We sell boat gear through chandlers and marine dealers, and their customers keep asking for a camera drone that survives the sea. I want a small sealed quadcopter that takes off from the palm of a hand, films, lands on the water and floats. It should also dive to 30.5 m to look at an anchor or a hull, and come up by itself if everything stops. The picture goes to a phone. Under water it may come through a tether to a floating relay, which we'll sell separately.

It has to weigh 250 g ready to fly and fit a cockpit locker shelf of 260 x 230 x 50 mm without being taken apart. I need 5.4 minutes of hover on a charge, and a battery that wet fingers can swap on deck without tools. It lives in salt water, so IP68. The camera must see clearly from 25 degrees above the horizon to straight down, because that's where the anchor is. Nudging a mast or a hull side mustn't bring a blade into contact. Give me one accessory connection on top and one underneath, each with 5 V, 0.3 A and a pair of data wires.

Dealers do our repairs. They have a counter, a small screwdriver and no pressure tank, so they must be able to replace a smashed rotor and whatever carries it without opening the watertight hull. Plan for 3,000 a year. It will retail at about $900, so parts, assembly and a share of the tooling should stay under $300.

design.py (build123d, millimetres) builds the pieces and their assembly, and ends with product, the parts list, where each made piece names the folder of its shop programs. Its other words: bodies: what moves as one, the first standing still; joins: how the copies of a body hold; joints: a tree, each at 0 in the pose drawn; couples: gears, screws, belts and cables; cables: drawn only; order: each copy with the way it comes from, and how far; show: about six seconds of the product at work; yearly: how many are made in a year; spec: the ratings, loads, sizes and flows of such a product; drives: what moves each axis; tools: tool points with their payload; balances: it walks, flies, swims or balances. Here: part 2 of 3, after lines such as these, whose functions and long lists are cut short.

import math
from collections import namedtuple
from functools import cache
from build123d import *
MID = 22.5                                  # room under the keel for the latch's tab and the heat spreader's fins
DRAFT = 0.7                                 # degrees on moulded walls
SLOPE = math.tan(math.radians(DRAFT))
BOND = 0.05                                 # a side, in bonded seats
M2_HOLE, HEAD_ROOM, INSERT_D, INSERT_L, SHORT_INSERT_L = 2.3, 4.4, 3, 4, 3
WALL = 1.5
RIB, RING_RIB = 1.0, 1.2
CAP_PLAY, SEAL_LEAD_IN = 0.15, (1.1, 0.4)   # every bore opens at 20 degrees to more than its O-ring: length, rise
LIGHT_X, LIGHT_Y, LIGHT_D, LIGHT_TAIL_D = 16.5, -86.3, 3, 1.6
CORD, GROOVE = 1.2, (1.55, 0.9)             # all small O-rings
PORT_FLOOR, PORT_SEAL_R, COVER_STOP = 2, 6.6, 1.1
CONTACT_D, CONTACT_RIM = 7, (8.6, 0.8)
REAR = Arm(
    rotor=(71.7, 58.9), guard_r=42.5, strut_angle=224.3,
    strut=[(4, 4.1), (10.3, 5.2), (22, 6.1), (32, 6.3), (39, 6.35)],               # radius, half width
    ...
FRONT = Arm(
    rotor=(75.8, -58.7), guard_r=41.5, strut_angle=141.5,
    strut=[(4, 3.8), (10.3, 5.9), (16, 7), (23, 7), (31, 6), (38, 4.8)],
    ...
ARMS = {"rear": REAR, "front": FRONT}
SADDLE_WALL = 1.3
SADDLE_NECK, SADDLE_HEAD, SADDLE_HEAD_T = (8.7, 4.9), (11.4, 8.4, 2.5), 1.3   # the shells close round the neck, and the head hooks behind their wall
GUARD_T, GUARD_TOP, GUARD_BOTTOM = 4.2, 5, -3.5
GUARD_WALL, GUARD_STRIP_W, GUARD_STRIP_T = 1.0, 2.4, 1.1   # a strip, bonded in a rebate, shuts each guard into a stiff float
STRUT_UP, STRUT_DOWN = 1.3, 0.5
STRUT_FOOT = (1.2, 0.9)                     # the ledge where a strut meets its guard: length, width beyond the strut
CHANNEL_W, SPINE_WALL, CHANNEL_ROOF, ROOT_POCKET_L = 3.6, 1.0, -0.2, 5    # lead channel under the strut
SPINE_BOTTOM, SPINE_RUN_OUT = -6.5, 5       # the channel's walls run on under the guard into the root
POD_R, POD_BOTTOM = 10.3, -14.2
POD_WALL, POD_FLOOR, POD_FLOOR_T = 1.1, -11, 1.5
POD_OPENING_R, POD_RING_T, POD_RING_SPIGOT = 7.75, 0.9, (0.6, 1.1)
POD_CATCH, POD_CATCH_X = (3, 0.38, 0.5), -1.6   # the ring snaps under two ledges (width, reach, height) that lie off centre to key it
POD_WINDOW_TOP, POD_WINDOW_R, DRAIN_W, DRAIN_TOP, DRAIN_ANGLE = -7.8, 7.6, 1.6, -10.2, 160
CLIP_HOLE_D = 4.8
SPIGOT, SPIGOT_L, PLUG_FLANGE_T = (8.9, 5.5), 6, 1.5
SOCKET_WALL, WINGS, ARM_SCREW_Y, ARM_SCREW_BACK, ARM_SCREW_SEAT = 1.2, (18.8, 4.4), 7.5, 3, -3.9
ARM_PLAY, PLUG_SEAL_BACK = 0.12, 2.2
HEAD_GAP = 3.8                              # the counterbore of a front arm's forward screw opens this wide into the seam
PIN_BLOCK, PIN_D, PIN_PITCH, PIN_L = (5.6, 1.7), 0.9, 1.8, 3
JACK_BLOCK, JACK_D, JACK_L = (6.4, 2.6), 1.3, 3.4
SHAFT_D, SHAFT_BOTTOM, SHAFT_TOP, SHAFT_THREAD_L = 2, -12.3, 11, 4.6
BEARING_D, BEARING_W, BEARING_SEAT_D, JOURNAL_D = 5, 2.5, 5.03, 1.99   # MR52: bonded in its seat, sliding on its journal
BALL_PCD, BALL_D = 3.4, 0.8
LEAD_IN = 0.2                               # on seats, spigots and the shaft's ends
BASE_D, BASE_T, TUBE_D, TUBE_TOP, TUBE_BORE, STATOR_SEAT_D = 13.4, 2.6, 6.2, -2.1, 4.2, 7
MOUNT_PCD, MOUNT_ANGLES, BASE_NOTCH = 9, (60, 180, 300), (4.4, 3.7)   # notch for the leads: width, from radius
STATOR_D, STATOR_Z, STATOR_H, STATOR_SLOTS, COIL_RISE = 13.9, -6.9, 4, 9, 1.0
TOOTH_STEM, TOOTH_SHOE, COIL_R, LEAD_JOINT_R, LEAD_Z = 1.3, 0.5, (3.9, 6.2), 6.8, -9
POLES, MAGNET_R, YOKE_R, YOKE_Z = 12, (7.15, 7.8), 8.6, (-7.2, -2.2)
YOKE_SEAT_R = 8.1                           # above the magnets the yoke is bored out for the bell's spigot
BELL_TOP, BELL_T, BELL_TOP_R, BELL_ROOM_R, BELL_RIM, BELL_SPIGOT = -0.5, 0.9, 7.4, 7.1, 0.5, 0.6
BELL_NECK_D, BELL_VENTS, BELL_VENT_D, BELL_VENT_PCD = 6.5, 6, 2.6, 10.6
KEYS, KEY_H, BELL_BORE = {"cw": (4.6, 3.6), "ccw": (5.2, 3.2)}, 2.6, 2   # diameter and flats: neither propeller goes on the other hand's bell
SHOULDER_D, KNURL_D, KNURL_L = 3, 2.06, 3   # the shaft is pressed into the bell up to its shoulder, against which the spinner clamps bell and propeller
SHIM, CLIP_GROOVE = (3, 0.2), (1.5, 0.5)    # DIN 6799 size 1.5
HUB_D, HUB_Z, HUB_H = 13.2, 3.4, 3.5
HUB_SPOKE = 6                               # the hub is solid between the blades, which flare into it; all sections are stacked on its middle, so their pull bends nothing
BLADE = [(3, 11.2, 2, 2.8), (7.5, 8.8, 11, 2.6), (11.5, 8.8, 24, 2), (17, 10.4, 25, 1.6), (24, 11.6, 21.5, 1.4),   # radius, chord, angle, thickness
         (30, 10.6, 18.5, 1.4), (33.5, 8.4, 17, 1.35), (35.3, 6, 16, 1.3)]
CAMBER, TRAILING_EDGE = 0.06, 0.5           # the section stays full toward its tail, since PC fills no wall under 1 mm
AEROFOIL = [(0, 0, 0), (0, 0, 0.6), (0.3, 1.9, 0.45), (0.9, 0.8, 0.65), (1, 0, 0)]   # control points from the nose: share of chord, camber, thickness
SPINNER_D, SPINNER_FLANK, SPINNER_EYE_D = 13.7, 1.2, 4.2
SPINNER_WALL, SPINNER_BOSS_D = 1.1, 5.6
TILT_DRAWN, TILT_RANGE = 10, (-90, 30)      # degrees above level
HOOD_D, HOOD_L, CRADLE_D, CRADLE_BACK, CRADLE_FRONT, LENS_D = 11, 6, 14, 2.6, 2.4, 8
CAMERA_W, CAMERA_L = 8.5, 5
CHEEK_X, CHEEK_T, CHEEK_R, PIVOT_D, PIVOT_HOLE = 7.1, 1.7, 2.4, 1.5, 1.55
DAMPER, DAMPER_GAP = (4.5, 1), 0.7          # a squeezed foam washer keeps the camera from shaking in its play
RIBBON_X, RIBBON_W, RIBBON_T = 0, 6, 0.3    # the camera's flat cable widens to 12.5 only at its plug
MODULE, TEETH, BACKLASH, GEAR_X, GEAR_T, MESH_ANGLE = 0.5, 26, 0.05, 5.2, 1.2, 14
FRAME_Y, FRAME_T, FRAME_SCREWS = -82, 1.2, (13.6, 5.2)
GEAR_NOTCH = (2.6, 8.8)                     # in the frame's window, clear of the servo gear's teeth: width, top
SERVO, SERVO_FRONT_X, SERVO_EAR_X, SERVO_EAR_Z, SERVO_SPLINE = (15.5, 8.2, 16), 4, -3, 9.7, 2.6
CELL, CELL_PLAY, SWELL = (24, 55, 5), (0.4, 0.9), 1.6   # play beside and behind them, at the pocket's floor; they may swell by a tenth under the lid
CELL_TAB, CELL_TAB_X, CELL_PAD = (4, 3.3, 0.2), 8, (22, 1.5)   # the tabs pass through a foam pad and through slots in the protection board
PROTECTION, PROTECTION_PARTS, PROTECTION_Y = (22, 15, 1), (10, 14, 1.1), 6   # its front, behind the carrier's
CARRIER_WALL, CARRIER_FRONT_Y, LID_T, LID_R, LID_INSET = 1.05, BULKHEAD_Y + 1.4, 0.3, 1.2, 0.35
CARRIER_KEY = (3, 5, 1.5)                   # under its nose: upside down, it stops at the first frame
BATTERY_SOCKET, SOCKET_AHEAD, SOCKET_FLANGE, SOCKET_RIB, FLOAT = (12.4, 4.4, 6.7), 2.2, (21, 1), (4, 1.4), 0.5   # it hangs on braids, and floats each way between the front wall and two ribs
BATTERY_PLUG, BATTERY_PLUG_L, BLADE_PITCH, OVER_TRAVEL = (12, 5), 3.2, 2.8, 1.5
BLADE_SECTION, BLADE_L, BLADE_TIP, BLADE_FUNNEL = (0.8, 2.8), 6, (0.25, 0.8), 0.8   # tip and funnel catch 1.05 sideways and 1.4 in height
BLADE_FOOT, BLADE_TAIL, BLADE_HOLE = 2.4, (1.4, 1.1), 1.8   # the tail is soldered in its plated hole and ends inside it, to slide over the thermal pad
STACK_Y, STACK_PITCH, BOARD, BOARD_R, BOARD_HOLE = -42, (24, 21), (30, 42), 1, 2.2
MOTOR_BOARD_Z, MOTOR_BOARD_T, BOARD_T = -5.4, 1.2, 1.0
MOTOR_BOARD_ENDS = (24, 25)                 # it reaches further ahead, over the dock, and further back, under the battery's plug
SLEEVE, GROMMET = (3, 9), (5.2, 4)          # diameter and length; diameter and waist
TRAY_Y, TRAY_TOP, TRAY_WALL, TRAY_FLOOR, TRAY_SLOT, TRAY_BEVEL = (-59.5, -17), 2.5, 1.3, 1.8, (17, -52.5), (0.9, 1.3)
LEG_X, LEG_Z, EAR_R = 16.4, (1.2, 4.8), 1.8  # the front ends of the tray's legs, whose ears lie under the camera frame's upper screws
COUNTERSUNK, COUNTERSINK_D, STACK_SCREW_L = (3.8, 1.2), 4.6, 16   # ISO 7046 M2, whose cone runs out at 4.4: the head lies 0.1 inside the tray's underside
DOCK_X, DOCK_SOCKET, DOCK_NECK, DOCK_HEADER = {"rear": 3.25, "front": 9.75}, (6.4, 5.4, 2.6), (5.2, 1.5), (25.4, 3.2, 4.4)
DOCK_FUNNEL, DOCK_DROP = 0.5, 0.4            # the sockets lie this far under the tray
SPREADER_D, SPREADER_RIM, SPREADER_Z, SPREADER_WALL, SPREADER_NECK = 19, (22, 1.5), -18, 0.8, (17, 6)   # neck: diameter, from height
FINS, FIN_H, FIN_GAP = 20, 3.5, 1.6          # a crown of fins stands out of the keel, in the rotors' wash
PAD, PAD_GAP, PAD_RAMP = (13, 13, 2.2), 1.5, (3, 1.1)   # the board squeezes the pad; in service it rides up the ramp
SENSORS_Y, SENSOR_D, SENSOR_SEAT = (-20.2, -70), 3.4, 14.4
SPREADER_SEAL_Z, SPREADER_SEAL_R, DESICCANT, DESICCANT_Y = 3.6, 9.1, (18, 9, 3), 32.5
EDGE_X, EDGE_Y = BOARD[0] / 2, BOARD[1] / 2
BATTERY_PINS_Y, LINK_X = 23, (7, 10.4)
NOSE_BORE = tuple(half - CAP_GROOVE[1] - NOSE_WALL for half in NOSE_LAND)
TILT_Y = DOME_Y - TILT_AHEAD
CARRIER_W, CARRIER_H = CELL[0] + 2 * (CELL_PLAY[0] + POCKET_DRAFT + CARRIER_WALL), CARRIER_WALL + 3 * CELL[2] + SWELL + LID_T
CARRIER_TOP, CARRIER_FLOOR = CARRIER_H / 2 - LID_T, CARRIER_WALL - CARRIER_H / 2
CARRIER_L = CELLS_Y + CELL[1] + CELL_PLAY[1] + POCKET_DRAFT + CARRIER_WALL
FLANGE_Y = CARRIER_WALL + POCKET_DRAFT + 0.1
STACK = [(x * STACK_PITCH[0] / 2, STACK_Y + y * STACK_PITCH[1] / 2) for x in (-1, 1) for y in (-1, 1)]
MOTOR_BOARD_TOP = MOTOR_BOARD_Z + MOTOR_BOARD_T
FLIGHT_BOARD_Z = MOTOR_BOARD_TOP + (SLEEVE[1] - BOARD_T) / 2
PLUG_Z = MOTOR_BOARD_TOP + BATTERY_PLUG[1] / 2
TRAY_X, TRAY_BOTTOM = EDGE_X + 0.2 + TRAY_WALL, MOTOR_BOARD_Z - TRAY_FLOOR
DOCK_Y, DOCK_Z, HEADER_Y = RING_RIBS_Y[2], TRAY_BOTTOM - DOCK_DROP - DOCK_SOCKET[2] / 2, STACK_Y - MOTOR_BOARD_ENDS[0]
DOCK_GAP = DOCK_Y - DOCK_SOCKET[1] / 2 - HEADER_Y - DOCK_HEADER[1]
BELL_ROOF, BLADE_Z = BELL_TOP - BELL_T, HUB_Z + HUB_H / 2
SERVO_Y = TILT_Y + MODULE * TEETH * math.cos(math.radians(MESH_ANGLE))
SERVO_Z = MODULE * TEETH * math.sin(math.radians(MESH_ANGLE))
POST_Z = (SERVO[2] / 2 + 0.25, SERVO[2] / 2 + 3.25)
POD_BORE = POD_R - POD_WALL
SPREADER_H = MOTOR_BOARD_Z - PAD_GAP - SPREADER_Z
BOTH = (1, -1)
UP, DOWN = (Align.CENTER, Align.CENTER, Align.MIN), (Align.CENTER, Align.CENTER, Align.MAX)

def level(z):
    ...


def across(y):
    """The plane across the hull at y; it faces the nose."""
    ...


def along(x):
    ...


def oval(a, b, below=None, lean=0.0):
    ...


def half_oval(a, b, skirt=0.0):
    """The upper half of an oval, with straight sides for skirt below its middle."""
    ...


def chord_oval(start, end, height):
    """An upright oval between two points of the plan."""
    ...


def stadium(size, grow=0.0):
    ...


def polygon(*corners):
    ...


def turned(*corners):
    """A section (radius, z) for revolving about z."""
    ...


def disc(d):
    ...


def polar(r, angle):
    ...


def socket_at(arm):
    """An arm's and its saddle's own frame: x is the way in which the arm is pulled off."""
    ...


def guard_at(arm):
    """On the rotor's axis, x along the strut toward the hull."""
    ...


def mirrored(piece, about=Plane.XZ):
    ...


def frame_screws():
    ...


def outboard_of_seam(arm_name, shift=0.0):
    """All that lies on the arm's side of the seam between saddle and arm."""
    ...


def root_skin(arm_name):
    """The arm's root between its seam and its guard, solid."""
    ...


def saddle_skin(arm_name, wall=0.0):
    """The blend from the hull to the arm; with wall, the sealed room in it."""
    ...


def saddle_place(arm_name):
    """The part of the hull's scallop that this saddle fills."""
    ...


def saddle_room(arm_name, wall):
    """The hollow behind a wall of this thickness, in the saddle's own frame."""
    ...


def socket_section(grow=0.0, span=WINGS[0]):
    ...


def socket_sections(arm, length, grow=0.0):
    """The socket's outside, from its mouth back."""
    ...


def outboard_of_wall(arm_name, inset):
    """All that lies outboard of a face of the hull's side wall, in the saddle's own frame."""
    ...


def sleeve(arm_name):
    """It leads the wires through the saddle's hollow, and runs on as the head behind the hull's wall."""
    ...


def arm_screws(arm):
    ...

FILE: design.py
@cache
def saddle(arm_name):
    arm = ARMS[arm_name]
    own, mouth = socket_at(arm).inverse(), arm.socket_l
    floor = mouth - SPIGOT_L - 0.2
    (length, rise), (neck_w, neck_h) = SEAL_LEAD_IN, (size / 2 for size in SADDLE_NECK)
    with BuildPart() as block:
        loft(socket_sections(arm, 17), ruled=True)
        add(own * outboard_of_seam(arm_name, -SADDLE_WALL / 2), mode=Mode.INTERSECT)
    with BuildPart() as room:
        add(saddle_room(arm_name, SADDLE_WALL))
        add(sleeve(arm_name), mode=Mode.SUBTRACT)
    with BuildPart() as hook:
        add(sleeve(arm_name))
        add(outboard_of_wall(arm_name, WALL + BOND), mode=Mode.SUBTRACT)
        extrude(along(-14) * polygon((-neck_w, -neck_h), (neck_w, -neck_h), (neck_w, neck_h), (-neck_w, neck_h)), amount=15, dir=(1, 0, 0))
        add(sleeve(arm_name), mode=Mode.INTERSECT)
    with BuildPart() as part:
        add(own * saddle_skin(arm_name))
        add(own * saddle_place(arm_name), mode=Mode.INTERSECT)
        add(room.part, mode=Mode.SUBTRACT)
        add([block.part, hook.part])
        loft([along(x) * stadium(SPIGOT, grow) for x, grow in ((mouth, 0.08 + rise), (mouth - length, 0.08), (floor, 0.03))], ruled=True, mode=Mode.SUBTRACT)
        extrude(along(floor + 0.5) * stadium(JACK_BLOCK, 0.08), amount=-18, taper=0.55, mode=Mode.SUBTRACT)   # socket insert, and its leads behind it
        with Locations(*arm_screws(arm)):
            Cylinder(INSERT_D / 2, WINGS[1] + 1, mode=Mode.SUBTRACT)
    return part.part


@cache
def arm_room(arm_name):
    """The hollow of an arm's root, with ribs that grip the socket's wings and stop the plug."""
    arm = ARMS[arm_name]
    start, seat = arm.socket_l - ARM_SCREW_BACK - 3.2, arm.socket_l + 0.1 + PLUG_FLANGE_T
    with BuildPart() as room:
        loft([chord_oval(*row) for row in arm.funnel], ruled=True)
        with BuildSketch(along(start)):
            for s in BOTH:
                with Locations((s * ARM_SCREW_Y, -7)):
                    Rectangle(6.2, 10.4)
                with Locations((s * ARM_SCREW_Y, 7)):
                    Rectangle(RING_RIB, 10.4)
        extrude(amount=20, taper=-DRAFT, mode=Mode.SUBTRACT)
        loft([along(seat) * socket_section(ARM_PLAY - 0.04), *socket_sections(arm, 18, ARM_PLAY - 0.02)], ruled=True)
    return room.part


@cache
def pod_windows():
    """The lead window and the drain: both are open to the underside of the pod."""
    with BuildPart() as windows:
        for width, top, angle in ((CHANNEL_W, POD_WINDOW_TOP, 0), (DRAIN_W, DRAIN_TOP, DRAIN_ANGLE)):
            with BuildSketch(Pos(0, 0, top) * Rot(0, 0, angle)):
                with Locations((POD_WINDOW_R + 2, 0)):
                    Rectangle(4, width)
            extrude(amount=-8, taper=-DRAFT)
    return windows.part


def catches(*section, wider=0.0):
    """This section (radius, z), turned about the pod's axis, at the pod ring's two catches."""
    with BuildPart() as both:
        revolve(turned(*section))
        with BuildSketch(level(0.5)):
            with Locations((POD_CATCH_X, 0)):
                Rectangle(POD_CATCH[0] + wider, 30)
        extrude(amount=-16, taper=-0.55, mode=Mode.INTERSECT)
    return both.part


@cache
def catch_slots():
    """They run from under the ledges down through the pod's floor."""
    top, lean, inner = -POD_CATCH[2], -0.8 * SLOPE * POD_BOTTOM, POD_BORE - 1.2
    return catches((inner, top), (POD_BORE, top), (POD_BORE + lean, top + POD_BOTTOM), (inner - lean, top + POD_BOTTOM), wider=0.1)


def guard(arm):
    """Ring, strut and motor pod about the rotor's axis."""
    outer, inner = arm.guard_r, arm.guard_r - GUARD_T
    crown_z, middle = GUARD_TOP - GUARD_T / 2, arm.guard_r - GUARD_T / 2
    up, down = crown_z * SLOPE, -GUARD_BOTTOM * SLOPE
    with BuildPart() as part:
        with BuildSketch(Plane.XZ):
            with BuildLine():
                Polyline((inner + up, crown_z), (inner, 0), (inner + down, GUARD_BOTTOM), (outer - down, GUARD_BOTTOM), (outer, 0), (outer - up, crown_z))
                ThreePointArc((outer - up, crown_z), (middle, GUARD_TOP), (inner + up, crown_z))
            make_face()
        revolve(axis=Axis.Z)
        loft([along(r) * oval(half, STRUT_UP, STRUT_DOWN, SLOPE) for r, half in arm.strut])
        spine = CHANNEL_W / 2 + SPINE_WALL
        loft([along(r) * polygon((-spine - 0.1, 0.1), (spine + 0.1, 0.1), (spine + 0.1 + z * SLOPE, z), (-spine - 0.1 - z * SLOPE, z))
              for r, z in ((POD_R - 1, POD_FLOOR), (POD_R + 7, SPINE_BOTTOM), (outer - 1, SPINE_BOTTOM), (outer + SPINE_RUN_OUT, GUARD_BOTTOM - 0.9))], ruled=True)
        with BuildSketch(level(0.1)):
            with Locations((inner - STRUT_FOOT[0] / 2, 0)):
                Rectangle(STRUT_FOOT[0] + 1, 2 * (arm.strut[-1][1] + STRUT_FOOT[1]))
        extrude(amount=-2.8)
        Cylinder(POD_R + BOND, 3, align=UP, mode=Mode.SUBTRACT)                        # room for the pod ring
        Cone(POD_R + POD_BOTTOM * SLOPE, POD_R, -POD_BOTTOM, align=DOWN)
        Cone(POD_BORE + POD_FLOOR * SLOPE, POD_BORE, -POD_FLOOR, align=DOWN, mode=Mode.SUBTRACT)
        _, reach, height = POD_CATCH
        add(catches((POD_BORE + 0.3, 0), (POD_BORE - 0.1, 0), (POD_BORE - reach, 0.2 - height), (POD_BORE - reach, -height), (POD_BORE + 0.3, -height)))
        with Locations((0, 0, POD_FLOOR - POD_FLOOR_T)):
            Cylinder(POD_BORE - 0.2, 3, align=DOWN, mode=Mode.SUBTRACT)        # skirt round the screw heads
            Cylinder(CLIP_HOLE_D / 2, 2, align=UP, mode=Mode.SUBTRACT)
            with Locations(*[polar(MOUNT_PCD / 2, angle) for angle in MOUNT_ANGLES]):
                Cylinder(M2_HOLE / 2, 2, align=UP, mode=Mode.SUBTRACT)
        add([pod_windows(), catch_slots()], mode=Mode.SUBTRACT)
    return part.part


@cache
def lead_way(arm_name):
    """The channel under the strut and on through the guard into the root, in the arm's frame."""
    arm = ARMS[arm_name]
    at = socket_at(arm).inverse() * guard_at(arm)
    inner = arm.guard_r - GUARD_T
    with BuildPart() as way:
        with BuildSketch(at * Pos(0, 0, CHANNEL_ROOF)):
            with Locations(((POD_R + 0.1 + inner) / 2, 0)):
                Rectangle(inner - POD_R - 0.1, CHANNEL_W)
            with Locations((inner + 1, 0)):
                RectangleRounded(6, CHANNEL_W + 0.01, 1)
        extrude(amount=-14, taper=-DRAFT)
        (start, end), top = arm.pocket
        with BuildSketch(at * Pos(0, 0, top)):                                         # where the leads turn toward the plug
            with Locations((inner + 1.3 + ROOT_POCKET_L / 2, (start + end) / 2)):
                RectangleRounded(ROOT_POCKET_L, end - start, 1)
        extrude(amount=-14, taper=-DRAFT)
    return way.part


@cache
def guard_hollow(arm_name):
    """The guard is hollow from below, but for where the strut meets it; a rebate stops the strip."""
    arm = ARMS[arm_name]
    half_slot, middle, (first, last) = GUARD_T / 2 - GUARD_WALL, arm.guard_r - GUARD_T / 2, arm.hollow
    top = GUARD_TOP - GUARD_WALL - 0.1 - half_slot
    with BuildPart() as slot:
        with BuildSketch(Plane.XZ.rotated((0, 0, first))):
            with BuildLine():
                lean, ledge, rebate = half_slot - 9 * SLOPE, GUARD_BOTTOM + GUARD_STRIP_T, GUARD_STRIP_W / 2 + BOND
                wall = [(lean, top), (lean + (top - ledge) * SLOPE, ledge), (rebate, ledge), (rebate, top - 9)]
                Polyline(*[(middle - x, z) for x, z in wall], *[(middle + x, z) for x, z in reversed(wall)])
                ThreePointArc((middle + lean, top), (middle, top + lean), (middle - lean, top))
            make_face()
        revolve(axis=Axis.Z, revolution_arc=last - first)
    return slot.part


def guard_strip(arm_name):
    """Its gap lies on the x axis, so that one strip serves both sides."""
    arm = ARMS[arm_name]
    arc = arm.hollow[1] - arm.hollow[0] - 0.3
    with BuildPart() as strip:
        with BuildSketch(Plane.XZ.rotated((0, 0, 180 - arc / 2))):
            with Locations((arm.guard_r - GUARD_T / 2, GUARD_BOTTOM + GUARD_STRIP_T / 2)):
                Rectangle(GUARD_STRIP_W, GUARD_STRIP_T)
        revolve(axis=Axis.Z, revolution_arc=arc)
    return strip.part


def gap_angle(arm):
    return sum(arm.hollow) / 2 - 180


def head_gap(more=0.0):
    """Opens the counterbore of the front arm's forward screw into the seam, which passes too close to leave a wall."""
    with BuildPart() as gap:
        with BuildSketch(level(ARM_SCREW_SEAT + more)):
            with Locations(arm_screws(FRONT)[1]):
                Rectangle(HEAD_ROOM, HEAD_GAP + 2 * more, align=(Align.MAX, Align.CENTER))
        extrude(amount=-12, taper=-DRAFT)
    return gap.part


@cache
def arm_piece(arm_name):
    """Root, guard, strut and pod in one moulding."""
    arm = ARMS[arm_name]
    own = socket_at(arm).inverse()
    at = own * guard_at(arm)
    with BuildPart() as part:
        add(own * root_skin(arm_name))
        with Locations(at):
            Cylinder(arm.guard_r - GUARD_WALL / 2, 30, mode=Mode.SUBTRACT)
        add(at * guard(arm))
        add(at * guard_hollow(arm_name), mode=Mode.SUBTRACT)
        add(arm_room(arm_name), mode=Mode.SUBTRACT)
        add(lead_way(arm_name), mode=Mode.SUBTRACT)
        with Locations(*[(x, y, ARM_SCREW_SEAT) for x, y in arm_screws(arm)]):
            Cone(HEAD_ROOM / 2 + 6 * SLOPE, HEAD_ROOM / 2, 6, align=DOWN, mode=Mode.SUBTRACT)
            Cylinder(M2_HOLE / 2, 2.5, align=UP, mode=Mode.SUBTRACT)
        if arm is FRONT:
            add(head_gap(), mode=Mode.SUBTRACT)
    return part.part


def make_front_left_saddle():
    return saddle("front")


def make_front_right_saddle():
    return mirrored(saddle("front"))


def make_rear_left_saddle():
    return saddle("rear")


def make_rear_right_saddle():
    return mirrored(saddle("rear"))


def make_front_left_arm():
    return arm_piece("front")


def make_front_right_arm():
    return mirrored(arm_piece("front"))


def make_rear_left_arm():
    return arm_piece("rear")


def make_rear_right_arm():
    return mirrored(arm_piece("rear"))


def make_front_guard_strip():
    return guard_strip("front")


def make_rear_guard_strip():
    return guard_strip("rear")


def make_pod_ring():
    """Closes the pod round the bell, and is prised off to clean the motor. The strut's crown runs on over it."""
    (thick, depth), (_, reach, height) = POD_RING_SPIGOT, POD_CATCH
    seat, pocket = POD_BORE - BOND, POD_BORE - reach - BOND
    with BuildPart() as tongue:
        loft([along(r) * half_oval(half, STRUT_UP + 0.5).moved(Pos(0, -0.5)) for r, half in ((4, 4.2), (POD_R + 1, 6.1))])
        with BuildSketch(level(0.2)):
            Circle(POD_R - 0.02)
            Circle(POD_OPENING_R + 0.02, mode=Mode.SUBTRACT)
        extrude(amount=2, mode=Mode.INTERSECT)
    with BuildPart() as ring:
        revolve(turned((POD_OPENING_R, -0.3), (seat - thick, -depth), (seat - 0.25, -depth), (seat, 0.25 - depth), (seat, 0), (POD_R, 0),
                       (POD_R, POD_RING_T - 0.25), (POD_R - 0.25, POD_RING_T), (POD_OPENING_R, POD_RING_T)))
        add(tongue.part)
        add(catches((pocket, 0), (POD_R, 0), (POD_R, -height - BOND), (pocket, -height - BOND), wider=0.2), mode=Mode.SUBTRACT)
    return ring.part


def arm_plug_blank():
    """As it is moulded. z = 0 is the back of its flange; the spigot points along +z."""
    tip = PLUG_FLANGE_T + SPIGOT_L
    with BuildPart() as plug:
        extrude(socket_section(), amount=PLUG_FLANGE_T)
        loft([level(z) * stadium(SPIGOT, grow) for z, grow in ((PLUG_FLANGE_T, 0.02), (tip - 0.5, -0.035), (tip, -0.3))], ruled=True)
        extrude(level(tip) * stadium(PIN_BLOCK, 0.02), amount=-tip, taper=-0.55, mode=Mode.SUBTRACT)
    return plug.part


def make_arm_plug():
    """The groove is milled, so no split line crosses it."""
    with BuildPart() as plug:
        add(arm_plug_blank())
        with BuildSketch(level(PLUG_FLANGE_T + SPIGOT_L - PLUG_SEAL_BACK)):
            add(stadium(SPIGOT, 1))
            add(stadium(SPIGOT, BOND - GROOVE[1]), mode=Mode.SUBTRACT)
        extrude(amount=GROOVE[0] / 2, both=True, mode=Mode.SUBTRACT)
    return plug.part


def pin_places():
    return [(k * PIN_PITCH, 0) for k in (-1, 0, 1)]


def insulator(size, length, contact_d):
    with BuildPart() as part:
        with BuildSketch():
            add(stadium(size))
            with Locations(*pin_places()):
                Circle(contact_d / 2, mode=Mode.SUBTRACT)
        extrude(amount=length)
    return part.part


def make_plug_pin():
    with BuildPart() as pin:
        Cylinder(PIN_D / 2, PLUG_FLANGE_T + SPIGOT_L + PIN_L, align=UP)
        chamfer(pin.edges().sort_by(Axis.Z)[-1], 0.25)
    return pin.part


def contact_sleeve(length):
    with BuildPart() as contact:
        Cylinder(JACK_D / 2, length, align=UP)
        with Locations((0, 0, length)):
            Cylinder(PIN_D / 2, PIN_L, align=DOWN, mode=Mode.SUBTRACT)
    return contact.part


def make_socket_contact():
    return contact_sleeve(JACK_L)


def make_dock_contact():
    return contact_sleeve(DOCK_SOCKET[1] - DOCK_FUNNEL)


# ---------------------------------------------------------------- motors and propellers; all about the rotor's axis

def make_motor_base():
    top, bore = POD_FLOOR + BASE_T, BEARING_SEAT_D / 2
    low, high = POD_FLOOR + BEARING_W, TUBE_TOP - BEARING_W
    with BuildPart() as base:
        revolve(turned((bore + LEAD_IN, POD_FLOOR), (BASE_D / 2, POD_FLOOR), (BASE_D / 2, top), (STATOR_SEAT_D / 2, top), (STATOR_SEAT_D / 2, STATOR_Z), (TUBE_D / 2, STATOR_Z),
                       (TUBE_D / 2, TUBE_TOP - LEAD_IN), (TUBE_D / 2 - LEAD_IN, TUBE_TOP), (bore + LEAD_IN, TUBE_TOP), (bore, TUBE_TOP - LEAD_IN), (bore, high),
                       (TUBE_BORE / 2, high), (TUBE_BORE / 2, low), (bore, low), (bore, POD_FLOOR + LEAD_IN)))
        with BuildSketch(level(POD_FLOOR)):
            with Locations((BASE_NOTCH[1] + 5, 0)):
                SlotOverall(10, BASE_NOTCH[0])
            with Locations(*[polar(MOUNT_PCD / 2, angle) for angle in MOUNT_ANGLES]):
                Circle(1)                                                              # M2
        extrude(amount=BASE_T, mode=Mode.SUBTRACT)
    return base.part


def make_stator_core():
    with BuildPart() as core:
        with BuildSketch(level(STATOR_Z)):
            Circle(STATOR_D / 2)
            Circle(STATOR_D / 2 - TOOTH_SHOE, mode=Mode.SUBTRACT)
            with PolarLocations(STATOR_D / 2, STATOR_SLOTS, start_angle=180 / STATOR_SLOTS):
                Rectangle(2, 1.1, mode=Mode.SUBTRACT)
            with PolarLocations(STATOR_D / 2 - 2, STATOR_SLOTS):
                Rectangle(3.4, TOOTH_STEM)
            Circle(COIL_R[0] - 0.1)
            Circle(TUBE_D / 2 + 0.02, mode=Mode.SUBTRACT)
        extrude(amount=STATOR_H)
    return core.part


def make_stator_winding():
    inner, outer = COIL_R
    bottom = STATOR_Z - COIL_RISE
    with BuildPart() as winding:
        for k in range(STATOR_SLOTS):
            with BuildSketch(Rot(0, 0, 360 * k / STATOR_SLOTS) * along(inner).location):
                with Locations((0, STATOR_Z + STATOR_H / 2)):
                    RectangleRounded(2.7, STATOR_H + 2 * COIL_RISE, 1)
                    Rectangle(TOOTH_STEM, STATOR_H, mode=Mode.SUBTRACT)
            extrude(amount=outer - inner)
        revolve(turned((inner + 0.4, bottom - 0.2), (inner + 1.2, bottom - 0.2), (inner + 1.2, bottom + 0.5), (inner + 0.4, bottom + 0.5)))
        with Locations((LEAD_JOINT_R - 1.1, 0, LEAD_Z + 0.25)):                        # the potted joint of the three leads
            Box(2.2, 3.3, 2)
    return winding.part


def make_magnet_ring():
    top = STATOR_Z + STATOR_H
    with BuildPart() as ring:
        with BuildSketch(level(STATOR_Z)):
            Circle(MAGNET_R[1])
            Circle(MAGNET_R[0], mode=Mode.SUBTRACT)
            with PolarLocations(MAGNET_R[0], POLES):
                Rectangle(3, 0.8, mode=Mode.SUBTRACT)
        extrude(amount=STATOR_H)
        revolve(turned((MAGNET_R[1], YOKE_Z[0]), (YOKE_R, YOKE_Z[0]), (YOKE_R, YOKE_Z[1]), (YOKE_SEAT_R, YOKE_Z[1]), (YOKE_SEAT_R, top), (MAGNET_R[1], top)))
    return ring.part


def key_section(hand, grow=0.0):
    d, flats = KEYS[hand]
    with BuildSketch() as key:
        Circle(d / 2 + grow)
        Rectangle(2 * d, flats + 2 * grow, mode=Mode.INTERSECT)
    return key.sketch.face()

def bell(hand):
    (key_d, flats), seat, spigot_r = KEYS[hand], YOKE_Z[1], YOKE_SEAT_R - 0.02
    low, top, mouth = seat - BELL_SPIGOT, HUB_Z + KEY_H, BELL_BORE / 2 + LEAD_IN
    with BuildPart() as part:
        revolve(turned((0, BELL_ROOF + mouth), (mouth, BELL_ROOF), (BELL_ROOM_R, BELL_ROOF), (BELL_ROOM_R, low), (spigot_r - LEAD_IN, low),
                       (spigot_r, low + LEAD_IN), (spigot_r, seat), (YOKE_R, seat), (YOKE_R, seat + BELL_RIM), (BELL_TOP_R, BELL_TOP), (BELL_NECK_D / 2, BELL_TOP),
                       (BELL_NECK_D / 2, HUB_Z), (key_d / 2, HUB_Z), (key_d / 2, top - LEAD_IN), (key_d / 2 - LEAD_IN, top), (mouth, top), (0, top - mouth)))
        with Locations(*[(0, s * (flats / 2 + 1), HUB_Z) for s in BOTH]):              # flats that drive the propeller
            Box(key_d, 2, KEY_H, align=UP, mode=Mode.SUBTRACT)
        Cylinder(BELL_BORE / 2, 20, mode=Mode.SUBTRACT)
        with PolarLocations(BELL_VENT_PCD / 2, BELL_VENTS):
            Cylinder(BELL_VENT_D / 2, 8, mode=Mode.SUBTRACT)
    return part.part


def make_bell():
    return bell("cw")


def make_ccw_bell():
    return bell("ccw")


def make_shaft():
    r, journal, knurl, (groove_d, groove_w), ease = SHAFT_D / 2, JOURNAL_D / 2, KNURL_D / 2, CLIP_GROOVE, LEAD_IN
    top, knurl_top = POD_FLOOR - SHIM[1], BELL_ROOF + KNURL_L
    with BuildPart() as shaft:
        revolve(turned((0, SHAFT_BOTTOM), (journal - ease, SHAFT_BOTTOM), (journal, SHAFT_BOTTOM + ease), (journal, top - groove_w), (groove_d / 2, top - groove_w),
                       (groove_d / 2, top), (journal, top), (journal, TUBE_TOP), (SHOULDER_D / 2, TUBE_TOP), (SHOULDER_D / 2, BELL_ROOF), (knurl, BELL_ROOF),
                       (knurl, knurl_top), (r, knurl_top + ease), (r, SHAFT_TOP - ease), (r - ease, SHAFT_TOP), (0, SHAFT_TOP)))
    return shaft.part


def ring(outer_d, inner_d, height):
    with BuildPart() as part:
        Cylinder(outer_d / 2, height, align=UP)
        Cylinder(inner_d / 2, height, align=UP, mode=Mode.SUBTRACT)
    return part.part


def make_bearing_outer():
    with BuildPart() as race:
        add(ring(BEARING_D, 4.1, BEARING_W))
        with Locations((0, 0, 0.2)):
            add(ring(4.2, 3.05, BEARING_W - 0.4))                                      # shields
        with Locations((0, 0, BEARING_W / 2)):
            Torus(BALL_PCD / 2, BALL_D / 2)                                            # the row of balls
    return race.part


def make_bearing_inner():
    with BuildPart() as race:
        add(ring(3, SHAFT_D, BEARING_W))
        with Locations((0, 0, BEARING_W / 2)):
            Torus(BALL_PCD / 2, BALL_D / 2 + 0.02, mode=Mode.SUBTRACT)
    return race.part


def make_shim():
    return ring(SHIM[0], SHAFT_D + 0.05, SHIM[1])


def make_clip():
    with BuildPart() as clip:
        add(ring(4, CLIP_GROOVE[0], 0.4))
        extrude(polygon((0, -0.63), (2.5, -1), (2.5, 1), (0, 0.63)), amount=0.4, dir=(0, 0, 1), mode=Mode.SUBTRACT)
    return clip.part


def aerofoil_line(chord, thick=0.0):
    """Control points of a blade's mean line, nose first; with a thickness, of its back or, if that is negative, its face."""
    tail = math.copysign(TRAILING_EDGE / 2, thick) if thick else 0
    return [(chord * (0.5 - u), camber * CAMBER * chord + share * thick + (tail if u == 1 else 0)) for u, camber, share in AEROFOIL]


def aerofoil(chord, thick):
    back, face = aerofoil_line(chord, thick), aerofoil_line(chord, -thick)
    with BuildSketch() as section:
        with BuildLine():
            Bezier(back)
            Line(back[-1], face[-1])
            Bezier(face[::-1])
        make_face()
    return section.sketch.face()


def blade_section(r, chord, angle, thick):
    """Where a blade's section lies: with its centroid on the hub's middle plane and on the blade's axis."""
    return along(r) * Pos(0, BLADE_Z) * Rot(0, 0, angle) * Pos(-aerofoil(chord, thick).center(CenterOf.MASS))


@cache
def propeller(hand):
    """With this hand's key; the blades are those that turn counter-clockwise."""
    with BuildPart() as blade:
        loft([blade_section(*row) * aerofoil(row[1], row[3]) for row in BLADE])
    with BuildPart() as part:
        extrude(level(HUB_Z) * Rot(0, 0, 90) * disc(HUB_D), amount=HUB_H)
        with PolarLocations(0, 2):
            add(blade.part)
        extrude(level(HUB_Z) * key_section(hand, 0.04), amount=HUB_H, mode=Mode.SUBTRACT)
        with BuildSketch(level(HUB_Z)):
            Circle(HUB_D / 2 - 1.3)
            Circle(BELL_NECK_D / 2 + 0.45, mode=Mode.SUBTRACT)
            Rectangle(HUB_D, HUB_SPOKE, mode=Mode.SUBTRACT)
        extrude(amount=HUB_H - 1.2, mode=Mode.SUBTRACT)
    return part.part


def make_ccw_propeller():
    return propeller("ccw")


def make_cw_propeller():
    return mirrored(propeller("cw"))


def make_spinner():
    r, eye, boss = SPINNER_D / 2, SPINNER_EYE_D / 2, SPINNER_BOSS_D / 2
    base, top = HUB_Z + HUB_H, SHAFT_TOP - 0.1
    with BuildPart() as spinner:
        with BuildSketch(Plane.XZ):
            with BuildLine():
                Polyline((eye + 0.2, top - 0.3), (eye, top), (SHAFT_D / 2 + 0.1, top), (SHAFT_D / 2 + 0.1, base + SHORT_INSERT_L), (INSERT_D / 2, base + SHORT_INSERT_L),
                         (INSERT_D / 2, base), (boss, base), (boss, top - 0.5 - SPINNER_WALL))
                RadiusArc((boss, top - 0.5 - SPINNER_WALL), (r - SPINNER_WALL, base + SPINNER_FLANK - 0.4), 5)
                Polyline((r - SPINNER_WALL, base + SPINNER_FLANK - 0.4), (r - SPINNER_WALL, base), (r, base), (r, base + SPINNER_FLANK))
                RadiusArc((r, base + SPINNER_FLANK), (eye + 0.2, top - 0.3), -6)
            make_face()
        revolve(axis=Axis.Z)
    return spinner.part


# ---------------------------------------------------------------- camera tilt

def make_cradle():
    """About the tilt axis x; z is the line of sight. The shoulder on the +x side keys the sector gear; the other flat carries the damper."""
    r = CRADLE_D / 2
    with BuildPart() as cradle:
        revolve(turned((0, -CRADLE_BACK), (r - 0.05, -CRADLE_BACK), (r, 0), (r - 0.05, CRADLE_FRONT), (HOOD_D / 2, HOOD_L), (LENS_D / 2 + 0.5, HOOD_L),
                       (LENS_D / 2 + 0.1, HOOD_L - 0.6), (LENS_D / 2 + BOND, CAMERA_L - CRADLE_BACK), (0, CAMERA_L - CRADLE_BACK)))
        with BuildSketch(level(CAMERA_L - CRADLE_BACK)):
            RectangleRounded(CAMERA_W + BOND, CAMERA_W + BOND, 1)
        extrude(amount=-CAMERA_L, taper=-0.55, mode=Mode.SUBTRACT)
        with Locations((GEAR_X, 0, CRADLE_FRONT - 0.1)):
            Box(3, CRADLE_D, CRADLE_D, align=(Align.MIN, Align.CENTER, Align.MAX), mode=Mode.SUBTRACT)
        with Locations((DAMPER_GAP - CHEEK_X, 0, CRADLE_FRONT - 0.1)):
            Box(3, CRADLE_D, CRADLE_D, align=(Align.MAX, Align.CENTER, Align.MAX), mode=Mode.SUBTRACT)
        extrude(along(0) * disc(PIVOT_D + 0.03), amount=r + 1, both=True, mode=Mode.SUBTRACT)
    return cradle.part


def make_camera():
    with BuildPart() as camera:
        with BuildSketch(level(-CRADLE_BACK)):
            RectangleRounded(CAMERA_W, CAMERA_W, 1)
        extrude(amount=CAMERA_L)
        Cylinder(LENS_D / 2, HOOD_L - 1, align=UP)
        with BuildSketch(Plane.XZ):                                                    # the front lens
            with BuildLine():
                Polyline((0, HOOD_L - 0.2), (0, HOOD_L - 1), (LENS_D / 2 - 0.6, HOOD_L - 1))
                RadiusArc((LENS_D / 2 - 0.6, HOOD_L - 1), (0, HOOD_L - 0.2), -7.7)
            make_face()
        revolve(axis=Axis.Z)
    return camera.part


def gear_outline(first_tooth):
    """Involute teeth at 20 degrees; one tooth points at this angle."""
    pitch = MODULE * TEETH / 2
    base, root, tip = pitch * math.cos(math.radians(20)), pitch - 1.25 * MODULE, pitch + MODULE
    involute = lambda r: math.degrees(math.tan(a := math.acos(min(base / r, 1))) - a)
    half = lambda r: 90 / TEETH - math.degrees(BACKLASH / 4 / pitch) + involute(pitch) - involute(r)
    with BuildSketch() as gear:
        with BuildLine():
            for k in range(TEETH):
                at = first_tooth + 360 * k / TEETH
                for s in BOTH:
                    ThreePointArc(*[polar(r, at + s * half(r)) for r in (base, pitch, tip)])
                    Line(polar(root, at + s * half(base)), polar(base, at + s * half(base)))
                Line(polar(tip, at - half(tip)), polar(tip, at + half(tip)))
                Line(polar(root, at + half(base)), polar(root, at + 360 / TEETH - half(base)))
        make_face()
    return gear.sketch.face()


def make_sector_gear():
    """x is the line of sight. Its flat nose lies against the cradle's shoulder."""
    mesh, nose = 180 - MESH_ANGLE, CRADLE_FRONT - 0.1 - BOND
    first, last = mesh - TILT_RANGE[1] - 15, mesh - TILT_RANGE[0] + 17
    with BuildPart() as sector:
        with BuildSketch():
            add(gear_outline(mesh - TILT_DRAWN))
            add(polygon((nose, -3.2), (nose, 3.2), polar(4, first), polar(12, first), polar(12, 160), polar(12, 230), polar(12, last), polar(4.5, last)), mode=Mode.INTERSECT)
        extrude(amount=GEAR_T)
        Cylinder(CHEEK_R - 0.3, CRADLE_D / 2 - GEAR_X - GEAR_T, align=DOWN)            # thrust face against the frame's cheek
        Cylinder(PIVOT_D / 2 + 0.015, 3 * GEAR_T, mode=Mode.SUBTRACT)
    return sector.part


def spline_section(grow=0.0):
    with BuildSketch() as section:
        RegularPolygon(SERVO_SPLINE / 2 + grow, 6, major_radius=False)
    return section.sketch.face()


def make_servo_gear():
    with BuildPart() as gear:
        extrude(gear_outline(MESH_ANGLE + 180 / TEETH), amount=GEAR_T)
        Cylinder(2.8, GEAR_X - SERVO_FRONT_X - 0.6, align=DOWN)
        extrude(spline_section(0.02), amount=GEAR_T + 1, both=True, mode=Mode.SUBTRACT)
    return gear.part


def camera_frame(pivot_d):
    """Carries the cradle's two pivots and the servo. The camera's flat cable is taped into the notch on top and along the upper post, clear of the gears."""
    back, post_z, post_h = FRAME_Y + FRAME_T, POST_Z[0], POST_Z[1] - POST_Z[0]
    tip_y, lean = TILT_Y - CHEEK_R - 1, (FRAME_Y - TILT_Y + CHEEK_R + 1) * 0.8 * SLOPE
    with BuildPart() as cheek:
        with BuildSketch(along(CHEEK_X - 1)):
            with BuildLine():
                Polyline((TILT_Y, CHEEK_R), (FRAME_Y, CHEEK_R + 1), (FRAME_Y, -CHEEK_R - 1), (TILT_Y, -CHEEK_R))
                ThreePointArc((TILT_Y, -CHEEK_R), (TILT_Y - CHEEK_R, 0), (TILT_Y, CHEEK_R))
            make_face()
            with Locations((TILT_Y, 0)):
                Circle(pivot_d / 2, mode=Mode.SUBTRACT)
        extrude(amount=CHEEK_T + 2)
        plan = polygon((CHEEK_X, FRAME_Y), (CHEEK_X + lean, tip_y), (CHEEK_X + CHEEK_T - lean, tip_y), (CHEEK_X + CHEEK_T, FRAME_Y))
        extrude(plan, amount=5, both=True, mode=Mode.INTERSECT)
    with BuildPart() as frame:
        with BuildSketch(across(FRAME_Y)):
            add(oval(NOSE_BORE[0] - 0.5, NOSE_BORE[1] - 0.25))
            Rectangle(2 * CHEEK_X, 2 * post_z - 0.02, mode=Mode.SUBTRACT)
            with Locations(*[(s * LIGHT_X, 0) for s in BOTH]):
                Circle(2, mode=Mode.SUBTRACT)
            with Locations(*frame_screws()):
                Circle(0.95, mode=Mode.SUBTRACT)
        extrude(amount=-FRAME_T)
        add(cheek.part)
        mirror(about=Plane.YZ)
        with BuildSketch(across(back)):
            with Locations(*[(SERVO_EAR_X + 2.6, s * (post_z + post_h / 2)) for s in BOTH]):
                Rectangle(3.3, post_h)
        extrude(amount=back - SERVO_Y - 2, taper=0.55)
        with Locations((RIBBON_X, FRAME_Y, POST_Z[1])):
            Box(RIBBON_W + 1, 3 * FRAME_T, 1, align=UP, mode=Mode.SUBTRACT)
        with Locations((CHEEK_X, FRAME_Y, 0)):
            Box(GEAR_NOTCH[0], 3 * FRAME_T, GEAR_NOTCH[1], align=(Align.MAX, Align.CENTER, Align.MIN), mode=Mode.SUBTRACT)
        for s in BOTH:
            extrude(along(SERVO_EAR_X) * Pos(SERVO_Y, s * SERVO_EAR_Z) * disc(1.1), amount=5, mode=Mode.SUBTRACT)
    return frame.part


def make_camera_frame():
    return camera_frame(PIVOT_HOLE)


def make_servo():
    """z is its output axis, y its long side; z = 0 is the underside of the ears."""
    length, width, height = SERVO
    front = SERVO_FRONT_X - SERVO_EAR_X
    with BuildPart() as case:
        with Locations((0, 0, front)):
            Box(width, height, length, align=DOWN)
        fillet(case.edges().filter_by(Axis.Z), 0.8)
        with BuildSketch():
            RectangleRounded(4.5, 2 * SERVO_EAR_Z + 3, 1)
            with Locations(*[(0, s * SERVO_EAR_Z) for s in BOTH]):
                Circle(0.8, mode=Mode.SUBTRACT)
        extrude(amount=1)
        with Locations((0, SERVO_Z, front)):
            Cylinder(1.85, 3, align=DOWN, mode=Mode.SUBTRACT)
    return case.part


def make_servo_output():
    top = GEAR_X + GEAR_T - SERVO_FRONT_X - 0.1
    with BuildPart() as output:
        with Locations((0, 0, 0.6)):
            Cylinder(1.8, 3.55, align=DOWN)
        extrude(spline_section(), amount=top)
        with Locations((0, 0, top)):
            Cylinder(0.8, 3.6, align=DOWN, mode=Mode.SUBTRACT)
    return output.part


def make_light():
    with BuildPart() as light:
        Cylinder(LIGHT_D / 2, 2.3, align=UP)
        fillet(light.edges().sort_by(Axis.Z)[-1], 0.9)
        Cylinder(LIGHT_TAIL_D / 2 - BOND, 1.6, align=DOWN)
    return light.part


# ---------------------------------------------------------------- battery, boards and fittings

def make_battery_carrier():
    """y = 0 is its front face. It shuts the cells in; a lip on the front wall leads the lid into the bay."""
    depth, (key_w, key_l, key_h), (flange_w, flange_t) = CARRIER_TOP + CARRIER_H / 2, CARRIER_KEY, SOCKET_FLANGE
    with BuildPart() as carrier:
        with BuildSketch(level(CARRIER_TOP)):
            with Locations((0, CARRIER_L / 2)):
                RectangleRounded(CARRIER_W, CARRIER_L, LID_R)
        extrude(amount=-depth, taper=0.55)
        chamfer(carrier.faces().sort_by(Axis.Z)[0].edges(), 0.5)
        extrude(along(0) * polygon((0, CARRIER_TOP), (CARRIER_WALL, CARRIER_TOP), (CARRIER_WALL, CARRIER_H / 2), (CARRIER_WALL - 0.3, CARRIER_H / 2)), amount=CELL[0] / 2, both=True)
        with Locations((0, 1 + key_l / 2, -CARRIER_H / 2)):
            Box(key_w, key_l, key_h, align=DOWN)
        with BuildSketch(level(CARRIER_TOP)):
            with Locations((0, CARRIER_L / 2)):
                RectangleRounded(CARRIER_W - 2 * CARRIER_WALL, CARRIER_L - 2 * CARRIER_WALL, 0.3)
        extrude(amount=CARRIER_WALL - depth, taper=0.55, mode=Mode.SUBTRACT)
        with BuildSketch(level(CARRIER_FLOOR)):                                        # ribs behind the socket's flange
            for s in BOTH:
                with Locations((s * (flange_w / 2 + 0.6), FLANGE_Y + flange_t + 0.05)):
                    Rectangle(*SOCKET_RIB, align=(Align.CENTER, Align.MIN))
        extrude(amount=CARRIER_TOP - CARRIER_FLOOR - 0.1, taper=0.55)
        with BuildSketch(level(PLUG_Z - BATTERY_SOCKET[1] / 2 - FLOAT)):               # the socket drops into this notch
            Rectangle(BATTERY_SOCKET[0] + 2 * FLOAT, 2 * FLANGE_Y)
        extrude(amount=CARRIER_H, taper=-0.55, mode=Mode.SUBTRACT)
    return carrier.part


def lid_size():
    return round(CARRIER_W - 2 * LID_INSET, 1), round(CARRIER_L - CARRIER_WALL - 2 * BOND, 1)


def make_battery_lid():
    with BuildPart() as lid:
        with BuildSketch():
            RectangleRounded(*lid_size(), LID_R)
        extrude(amount=LID_T)
    return lid.part


def make_cell():
    """y = 0 is the end with the tabs."""
    with BuildPart() as cell:
        Box(*CELL, align=(Align.CENTER, Align.MIN, Align.CENTER))
        fillet(cell.edges().filter_by(Axis.Y), 1.2)
    return cell.part


def cell_tabs():
    """Across the pack, about its middle. The middle cell lies upside down, so the board joins neighbouring tabs in series, and taps each link for balancing."""
    return [(s * CELL_TAB_X, k * CELL[2]) for k in (-1, 0, 1) for s in BOTH]


def tab_plate(size, play):
    """It stands across the pack's end, with a slot for each tab; z points away from the cells."""
    with BuildPart() as plate:
        Box(*size, align=UP)
        with Locations(*cell_tabs()):
            Box(CELL_TAB[0] + 2 * play, CELL_TAB[2] + 2 * play, size[2], align=UP, mode=Mode.SUBTRACT)
    return plate.part


def make_protection_board():
    """The tabs are soldered into its plated slots, from the front, before the pack goes into the carrier."""
    with BuildPart() as unit:
        add(tab_plate(PROTECTION, BOND))
        with Locations((0, 0, PROTECTION[2])):
            Box(*PROTECTION_PARTS, align=UP)
    return unit.part


def blades():
    return [((k - 1.5) * BLADE_PITCH, PLUG_Z) for k in range(4)]


def make_battery_socket():
    """Plus, thermistor, data, minus. z = 0 is the carrier's front; the flange closes its notch."""
    (width, height, length), (flange_w, flange_t), (thick, high) = BATTERY_SOCKET, SOCKET_FLANGE, BLADE_SECTION
    with BuildPart() as socket:
        with Locations((0, PLUG_Z, SOCKET_AHEAD)):
            Box(width, height, length, align=DOWN)
        with Locations((0, (CARRIER_TOP + CARRIER_FLOOR) / 2, -FLANGE_Y)):
            Box(flange_w, CARRIER_TOP - CARRIER_FLOOR - 2 * FLOAT, flange_t, align=DOWN)
        for place in blades():
            for depth, size in ((0, (thick + 2 * BLADE_FUNNEL, height - 0.4)), (BLADE_FUNNEL, (thick, high + 0.4)), (BLADE_L + 0.2, (thick, high + 0.4))):
                with BuildSketch(level(SOCKET_AHEAD - depth)):
                    with Locations(place):
                        Rectangle(*size)
            loft(ruled=True, mode=Mode.SUBTRACT)
    return socket.part


def make_battery_blade():
    """z = 0 is the plug's face, and the blade points along -z. Its foot stands on the motor board's pad, with its tail in the hole."""
    (thick, height), (tail_w, tail_l), pad = BLADE_SECTION, BLADE_TAIL, CARRIER_FRONT_Y - SOCKET_AHEAD - OVER_TRAVEL - STACK_Y - BATTERY_PINS_Y
    with BuildPart() as blade:
        for z, less in ((-BLADE_L, BLADE_TIP), (BLADE_TIP[1] - BLADE_L, (0, 0)), (pad + BLADE_FOOT / 2, (0, 0))):
            with BuildSketch(level(z)):
                Rectangle(thick - 2 * less[0], height - 2 * less[1])
        loft(ruled=True)
        with Locations((0, 0, pad)):
            for width, reach in ((BLADE_FOOT, 0), (tail_w, tail_l)):
                Box(thick, BATTERY_PLUG[1] / 2 + reach, width, align=(Align.CENTER, Align.MAX, Align.CENTER))
    return blade.part


def make_battery_plug():
    """It stands on the motor board, and its blades reach through the bulkhead. z = 0 is its face."""
    blade = make_battery_blade()
    with BuildPart() as plug:
        with Locations((0, PLUG_Z)):
            Box(*BATTERY_PLUG, BATTERY_PLUG_L, align=UP)
        with Locations(*blades()):
            add(blade, mode=Mode.SUBTRACT)
    return plug.part


def make_tray():
    """Its two legs reach ahead to the camera frame, so that the nose cap pushes it home and pulls it out. The slot in its floor clears the thermal pad."""
    (front, back), (slot_w, slot_y), (bevel_w, bevel_h), (screw_x, screw_z) = TRAY_Y, TRAY_SLOT, TRAY_BEVEL, FRAME_SCREWS
    lean, inside = (TRAY_TOP - TRAY_BOTTOM) * 0.8 * SLOPE, TRAY_X - TRAY_WALL
    tip, top, ear_x = FRAME_Y + FRAME_T, screw_z + EAR_R, screw_x - EAR_R - 0.2
    section = polygon((0, TRAY_BOTTOM), (TRAY_X - bevel_w, TRAY_BOTTOM), (TRAY_X, TRAY_BOTTOM + bevel_h), (TRAY_X + lean, TRAY_TOP), (inside + lean, TRAY_TOP),
                      (inside, MOTOR_BOARD_Z), (0, MOTOR_BOARD_Z))
    side = polygon((front, TRAY_TOP), (back - 3, TRAY_TOP), (back, TRAY_TOP - 1), (back - lean, TRAY_BOTTOM + 0.25), (back - 1.2, TRAY_BOTTOM), (front + lean, TRAY_BOTTOM))
    plan = polygon((inside + lean, front + 0.1), (LEG_X - TRAY_WALL, tip + TRAY_WALL), (ear_x, tip + TRAY_WALL), (ear_x, tip), (LEG_X, tip), (TRAY_X + lean, front + 0.1))
    rise = polygon((front + 1, -2), (front + 1, TRAY_TOP), (front - 6, TRAY_TOP), (tip + 4, LEG_Z[1]), (tip + TRAY_WALL + 0.1, LEG_Z[1]), (tip + TRAY_WALL + 0.1, top),
                   (tip - 1, top), (tip - 1, LEG_Z[0]), (tip + 4, LEG_Z[0]))
    with BuildPart() as leg:
        for height in (top - TRAY_TOP, -5):
            extrude(level(TRAY_TOP) * plan, amount=abs(height), dir=(0, 0, height), taper=0.55)
        extrude(along(0) * rise, amount=20, both=True, mode=Mode.INTERSECT)
        extrude(across(tip) * polygon((LEG_X, LEG_Z[1]), (LEG_X, top + 0.1), (LEG_X - 1.4, top + 0.1)), amount=2, both=True, mode=Mode.SUBTRACT)   # to enter the nose cap
        with BuildSketch(across(tip)):
            with Locations((screw_x, screw_z + 2)):
                SlotCenterToCenter(4, 1.8, rotation=90)
        extrude(amount=2, both=True, mode=Mode.SUBTRACT)
    with BuildPart() as tray:
        extrude(across(back) * section, amount=back - front, dir=(0, -1, 0))
        extrude(along(0) * side, amount=20, both=True, mode=Mode.INTERSECT)
        add(leg.part)
        mirror(about=Plane.YZ)
        with BuildSketch(level(TRAY_BOTTOM)):
            with Locations((0, slot_y + 25)):
                RectangleRounded(slot_w, 50, 2)
            with Locations(*STACK):
                Circle(M2_HOLE / 2)
        extrude(amount=TRAY_FLOOR, mode=Mode.SUBTRACT)
        with Locations(*[(x, y, TRAY_BOTTOM) for x, y in STACK]):
            Cone(COUNTERSINK_D / 2, 1, COUNTERSINK_D / 2 - 1, align=UP, mode=Mode.SUBTRACT)
    return tray.part


def dock_pins():
    return [s * x + k * PIN_PITCH for s in BOTH for x in DOCK_X.values() for k in (-1, 0, 1)]


def make_dock_pin():
    """It rises to its pad under the motor board, whose front edge is at y = 0, and points aft."""
    length = DOCK_HEADER[1]
    with BuildPart() as pin:
        with Locations((0, length / 2, MOTOR_BOARD_Z)):
            Box(PIN_D + 0.2, PIN_D + 0.2, MOTOR_BOARD_Z - DOCK_Z + PIN_D / 2 + 0.1, align=DOWN)
        with BuildSketch(across(length / 2)):
            with Locations((0, DOCK_Z)):
                Circle(PIN_D / 2)
        extrude(amount=-length / 2 - PIN_L - DOCK_GAP)
        chamfer(pin.edges().sort_by(Axis.Y)[-1], 0.25)
    return pin.part


def make_dock_header():
    """It hangs under the motor board's front edge, at y = 0."""
    (width, length, height), pin = DOCK_HEADER, make_dock_pin()
    with BuildPart() as header:
        with Locations((0, length / 2, MOTOR_BOARD_Z)):
            Box(width, length, height, align=DOWN)
        with Locations(*[(x, 0) for x in dock_pins()]):
            add(pin, mode=Mode.SUBTRACT)
    return header.part


def make_dock_socket():
    """About its neck, which drops into the frame's notch; its funnels face the nose."""
    width, length, _ = DOCK_SOCKET
    with BuildPart() as socket:
        Box(*DOCK_SOCKET)
        with Locations((width / 2, 0), (-width / 2, 0)):
            Box(width - DOCK_NECK[0], DOCK_NECK[1], 4, mode=Mode.SUBTRACT)
        with Locations(*[across(-length / 2).location * Pos(*place) for place in pin_places()]):
            Cone(PIN_D / 2, PIN_D / 2 + 0.35, DOCK_FUNNEL, align=DOWN, mode=Mode.SUBTRACT)
            with Locations((0, 0, -DOCK_FUNNEL)):
                Cylinder(JACK_D / 2, length, align=DOWN, mode=Mode.SUBTRACT)
    return socket.part


def bare_board(thickness, hole, ends=(EDGE_Y, EDGE_Y)):
    front, back = ends
    with BuildPart() as board:
        with BuildSketch():
            with Locations((0, (back - front) / 2)):
                RectangleRounded(BOARD[0], front + back, BOARD_R)
            with GridLocations(*STACK_PITCH, 2, 2):
                Circle(hole / 2, mode=Mode.SUBTRACT)
        extrude(amount=thickness)
    return board.part


def make_motor_board():
    with BuildPart() as board:
        add(bare_board(MOTOR_BOARD_T, BOARD_HOLE, MOTOR_BOARD_ENDS))
        with Locations(*[(x, BATTERY_PINS_Y) for x, _ in blades()]):
            Cylinder(BLADE_HOLE / 2, MOTOR_BOARD_T, align=UP, mode=Mode.SUBTRACT)
    return board.part


def make_flight_board():
    return bare_board(BOARD_T, GROMMET[1])


def make_video_board():
    return bare_board(BOARD_T, BOARD_HOLE)


def make_sleeve():
    """The stack's screws clamp through these, and leave the grommets soft."""
    return ring(SLEEVE[0], BOARD_HOLE, SLEEVE[1])


def make_grommet():
    (d, waist), bore, flange = GROMMET, SLEEVE[0] / 2, FLIGHT_BOARD_Z - MOTOR_BOARD_TOP
    with BuildPart() as grommet:
        revolve(turned((bore, -flange), (waist / 2, -flange), (d / 2, -flange / 2), (d / 2, 0), (waist / 2, 0), (waist / 2, BOARD_T), (d / 2, BOARD_T),
                       (d / 2, BOARD_T + flange / 2), (waist / 2, BOARD_T + flange), (bore, BOARD_T + flange)))
    return grommet.part


def make_heat_spreader():
    """Air or water cools its fins and its hollow underside; the pad on its top bears on the motor board."""
    r, rim, top, (neck_d, neck_z) = SPREADER_D / 2, SPREADER_RIM[0] / 2, SPREADER_H, SPREADER_NECK
    low, high, recess = SPREADER_SEAL_Z - GROOVE[0] / 2, SPREADER_SEAL_Z + GROOVE[0] / 2, neck_d / 2 - SPREADER_WALL
    with BuildPart() as spreader:
        revolve(turned((0, top - SPREADER_WALL), (recess, top - SPREADER_WALL), (recess, -FIN_H), (rim - 0.3, -FIN_H), (rim, 0.3 - FIN_H), (rim, SPREADER_RIM[1]), (r, SPREADER_RIM[1]), (r, low),
                       (r - GROOVE[1] + BOND, low), (r - GROOVE[1] + BOND, high), (r, high), (r, neck_z - 0.6), (neck_d / 2, neck_z), (neck_d / 2, top - 0.4),
                       (neck_d / 2 - 0.4, top), (0, top)))
        with PolarLocations(r, FINS):
            Box(6, FIN_GAP, FIN_H, align=DOWN, mode=Mode.SUBTRACT)
    return spreader.part


def block(size, radius=0.0):
    with BuildPart() as part:
        Box(*size, align=UP)
        if radius:
            fillet(part.edges().filter_by(Axis.Z), radius)
    return part.part


def make_thermal_pad():
    (_, length, height), (run, drop) = PAD, PAD_RAMP
    with BuildPart() as pad:
        add(block(PAD, 2.5))
        extrude(along(0) * polygon((-length / 2, height - drop), (run - length / 2, height), (-length / 2, height)), amount=PAD[0], both=True, mode=Mode.SUBTRACT)
    return pad.part


def keel_sensor(nose):
    with BuildPart() as sensor:
        Cylinder(SENSOR_D / 2 + 1.3, 1.2, align=UP)
        Cylinder(SENSOR_D / 2, nose, align=DOWN)
    return sensor.part


def make_port_contacts():
    """Four gold pads: power, ground and a data pair. z = 0 is the well's floor."""
    with BuildPart() as contacts:
        Cylinder(CONTACT_RIM[0] / 2, CONTACT_RIM[1], align=DOWN)
        Cylinder(CONTACT_D / 2, PORT_FLOOR + 0.2, align=DOWN)
        with PolarLocations(2.3, 4, start_angle=45):
            Cylinder(1, 0.2, align=UP)
    return contacts.part


def o_ring(section, cord):
    """An O-ring whose middle follows the outline of this section."""
    path = section.outer_wire()
    with BuildPart() as seal:
        with BuildSketch(Plane(path @ 0, z_dir=path % 0)):
            Circle(cord / 2)
        sweep(path=path, is_frenet=True)
    return seal.part


def round_o_ring(middle_r):
    with BuildPart() as seal:
        Torus(middle_r, CORD / 2)
    return seal.part


# ---------------------------------------------------------------- standard screws, inserts and pins

def pan_screw(d, length, head_d, head_h, point=0.0):
    """Cross-recessed pan head; with a point, it forms its own thread."""
    ease = point or 0.12 * d
    with BuildPart() as screw:
        revolve(turned((0, -length), (d / 2 - (0.4 * d if point else ease), -length), (d / 2, ease - length), (d / 2, 0), (head_d / 2, 0), (head_d / 2, 0.45 * head_h),
                       (0.42 * head_d, 0.8 * head_h), (0.3 * head_d, head_h), (0, head_h)))
        with Locations((0, 0, head_h)):
            for size in ((0.5 * head_d, 0.12 * head_d), (0.12 * head_d, 0.5 * head_d)):
                Box(*size, 0.6 * head_h, align=DOWN, mode=Mode.SUBTRACT)
    return screw.part


def m2_screw(length):
    return pan_screw(2, length, 4, 1.6)


def countersunk_screw(length):
    """M2; z = 0 is the top of its head."""
    r, head = COUNTERSUNK[0] / 2, COUNTERSUNK[1]
    with BuildPart() as screw:
        revolve(turned((0, -length), (0.75, -length), (1, 0.25 - length), (1, -head), (r, r - 1 - head), (r, 0), (0, 0)))
        for size in ((1.9, 0.45), (0.45, 1.9)):
            Box(*size, 0.7, align=DOWN, mode=Mode.SUBTRACT)
    return screw.part


def m2_nut():
    with BuildPart() as nut:
        with BuildSketch():
            RegularPolygon(2, 6, major_radius=False)
            Circle(1, mode=Mode.SUBTRACT)
        extrude(amount=1.6)
        revolve(turned((0, 0), (2, 0), (2.4, 0.3), (2.4, 1.3), (2, 1.6), (0, 1.6)), mode=Mode.INTERSECT)
    return nut.part


def insert(length):
    with BuildPart() as part:
        Cylinder(INSERT_D / 2, length, align=DOWN)
        Cylinder(1, length, align=DOWN, mode=Mode.SUBTRACT)
    return part.part


def dowel(length):
    with BuildPart() as pin:
        Cylinder(PIVOT_D / 2, length, align=UP)
        chamfer(pin.edges().filter_by(GeomType.CIRCLE), 0.15)
    return pin.part


# ---------------------------------------------------------------- where everything sits

HULL_AT = Pos(0, 0, MID)
CORNERS = [("Front left", FRONT, 1), ("Front right", FRONT, -1), ("Rear right", REAR, -1), ("Rear left", REAR, 1)]


def on_side(point, angle, side):
    return HULL_AT * Pos(side * point[0], point[1]) * Rot(0, 0, angle if side > 0 else 180 - angle)


SOCKETS = [on_side(arm.socket, arm.heading, side) for _, arm, side in CORNERS]
ROTORS = [on_side(arm.rotor, arm.strut_angle, side) for _, arm, side in CORNERS]
GUARDS = [on_side(arm.rotor, arm.strut_angle + gap_angle(arm), side) for _, arm, side in CORNERS]
MOUTHS = [at * Pos(arm.socket_l, 0) for at, (_, arm, _) in zip(SOCKETS, CORNERS)]
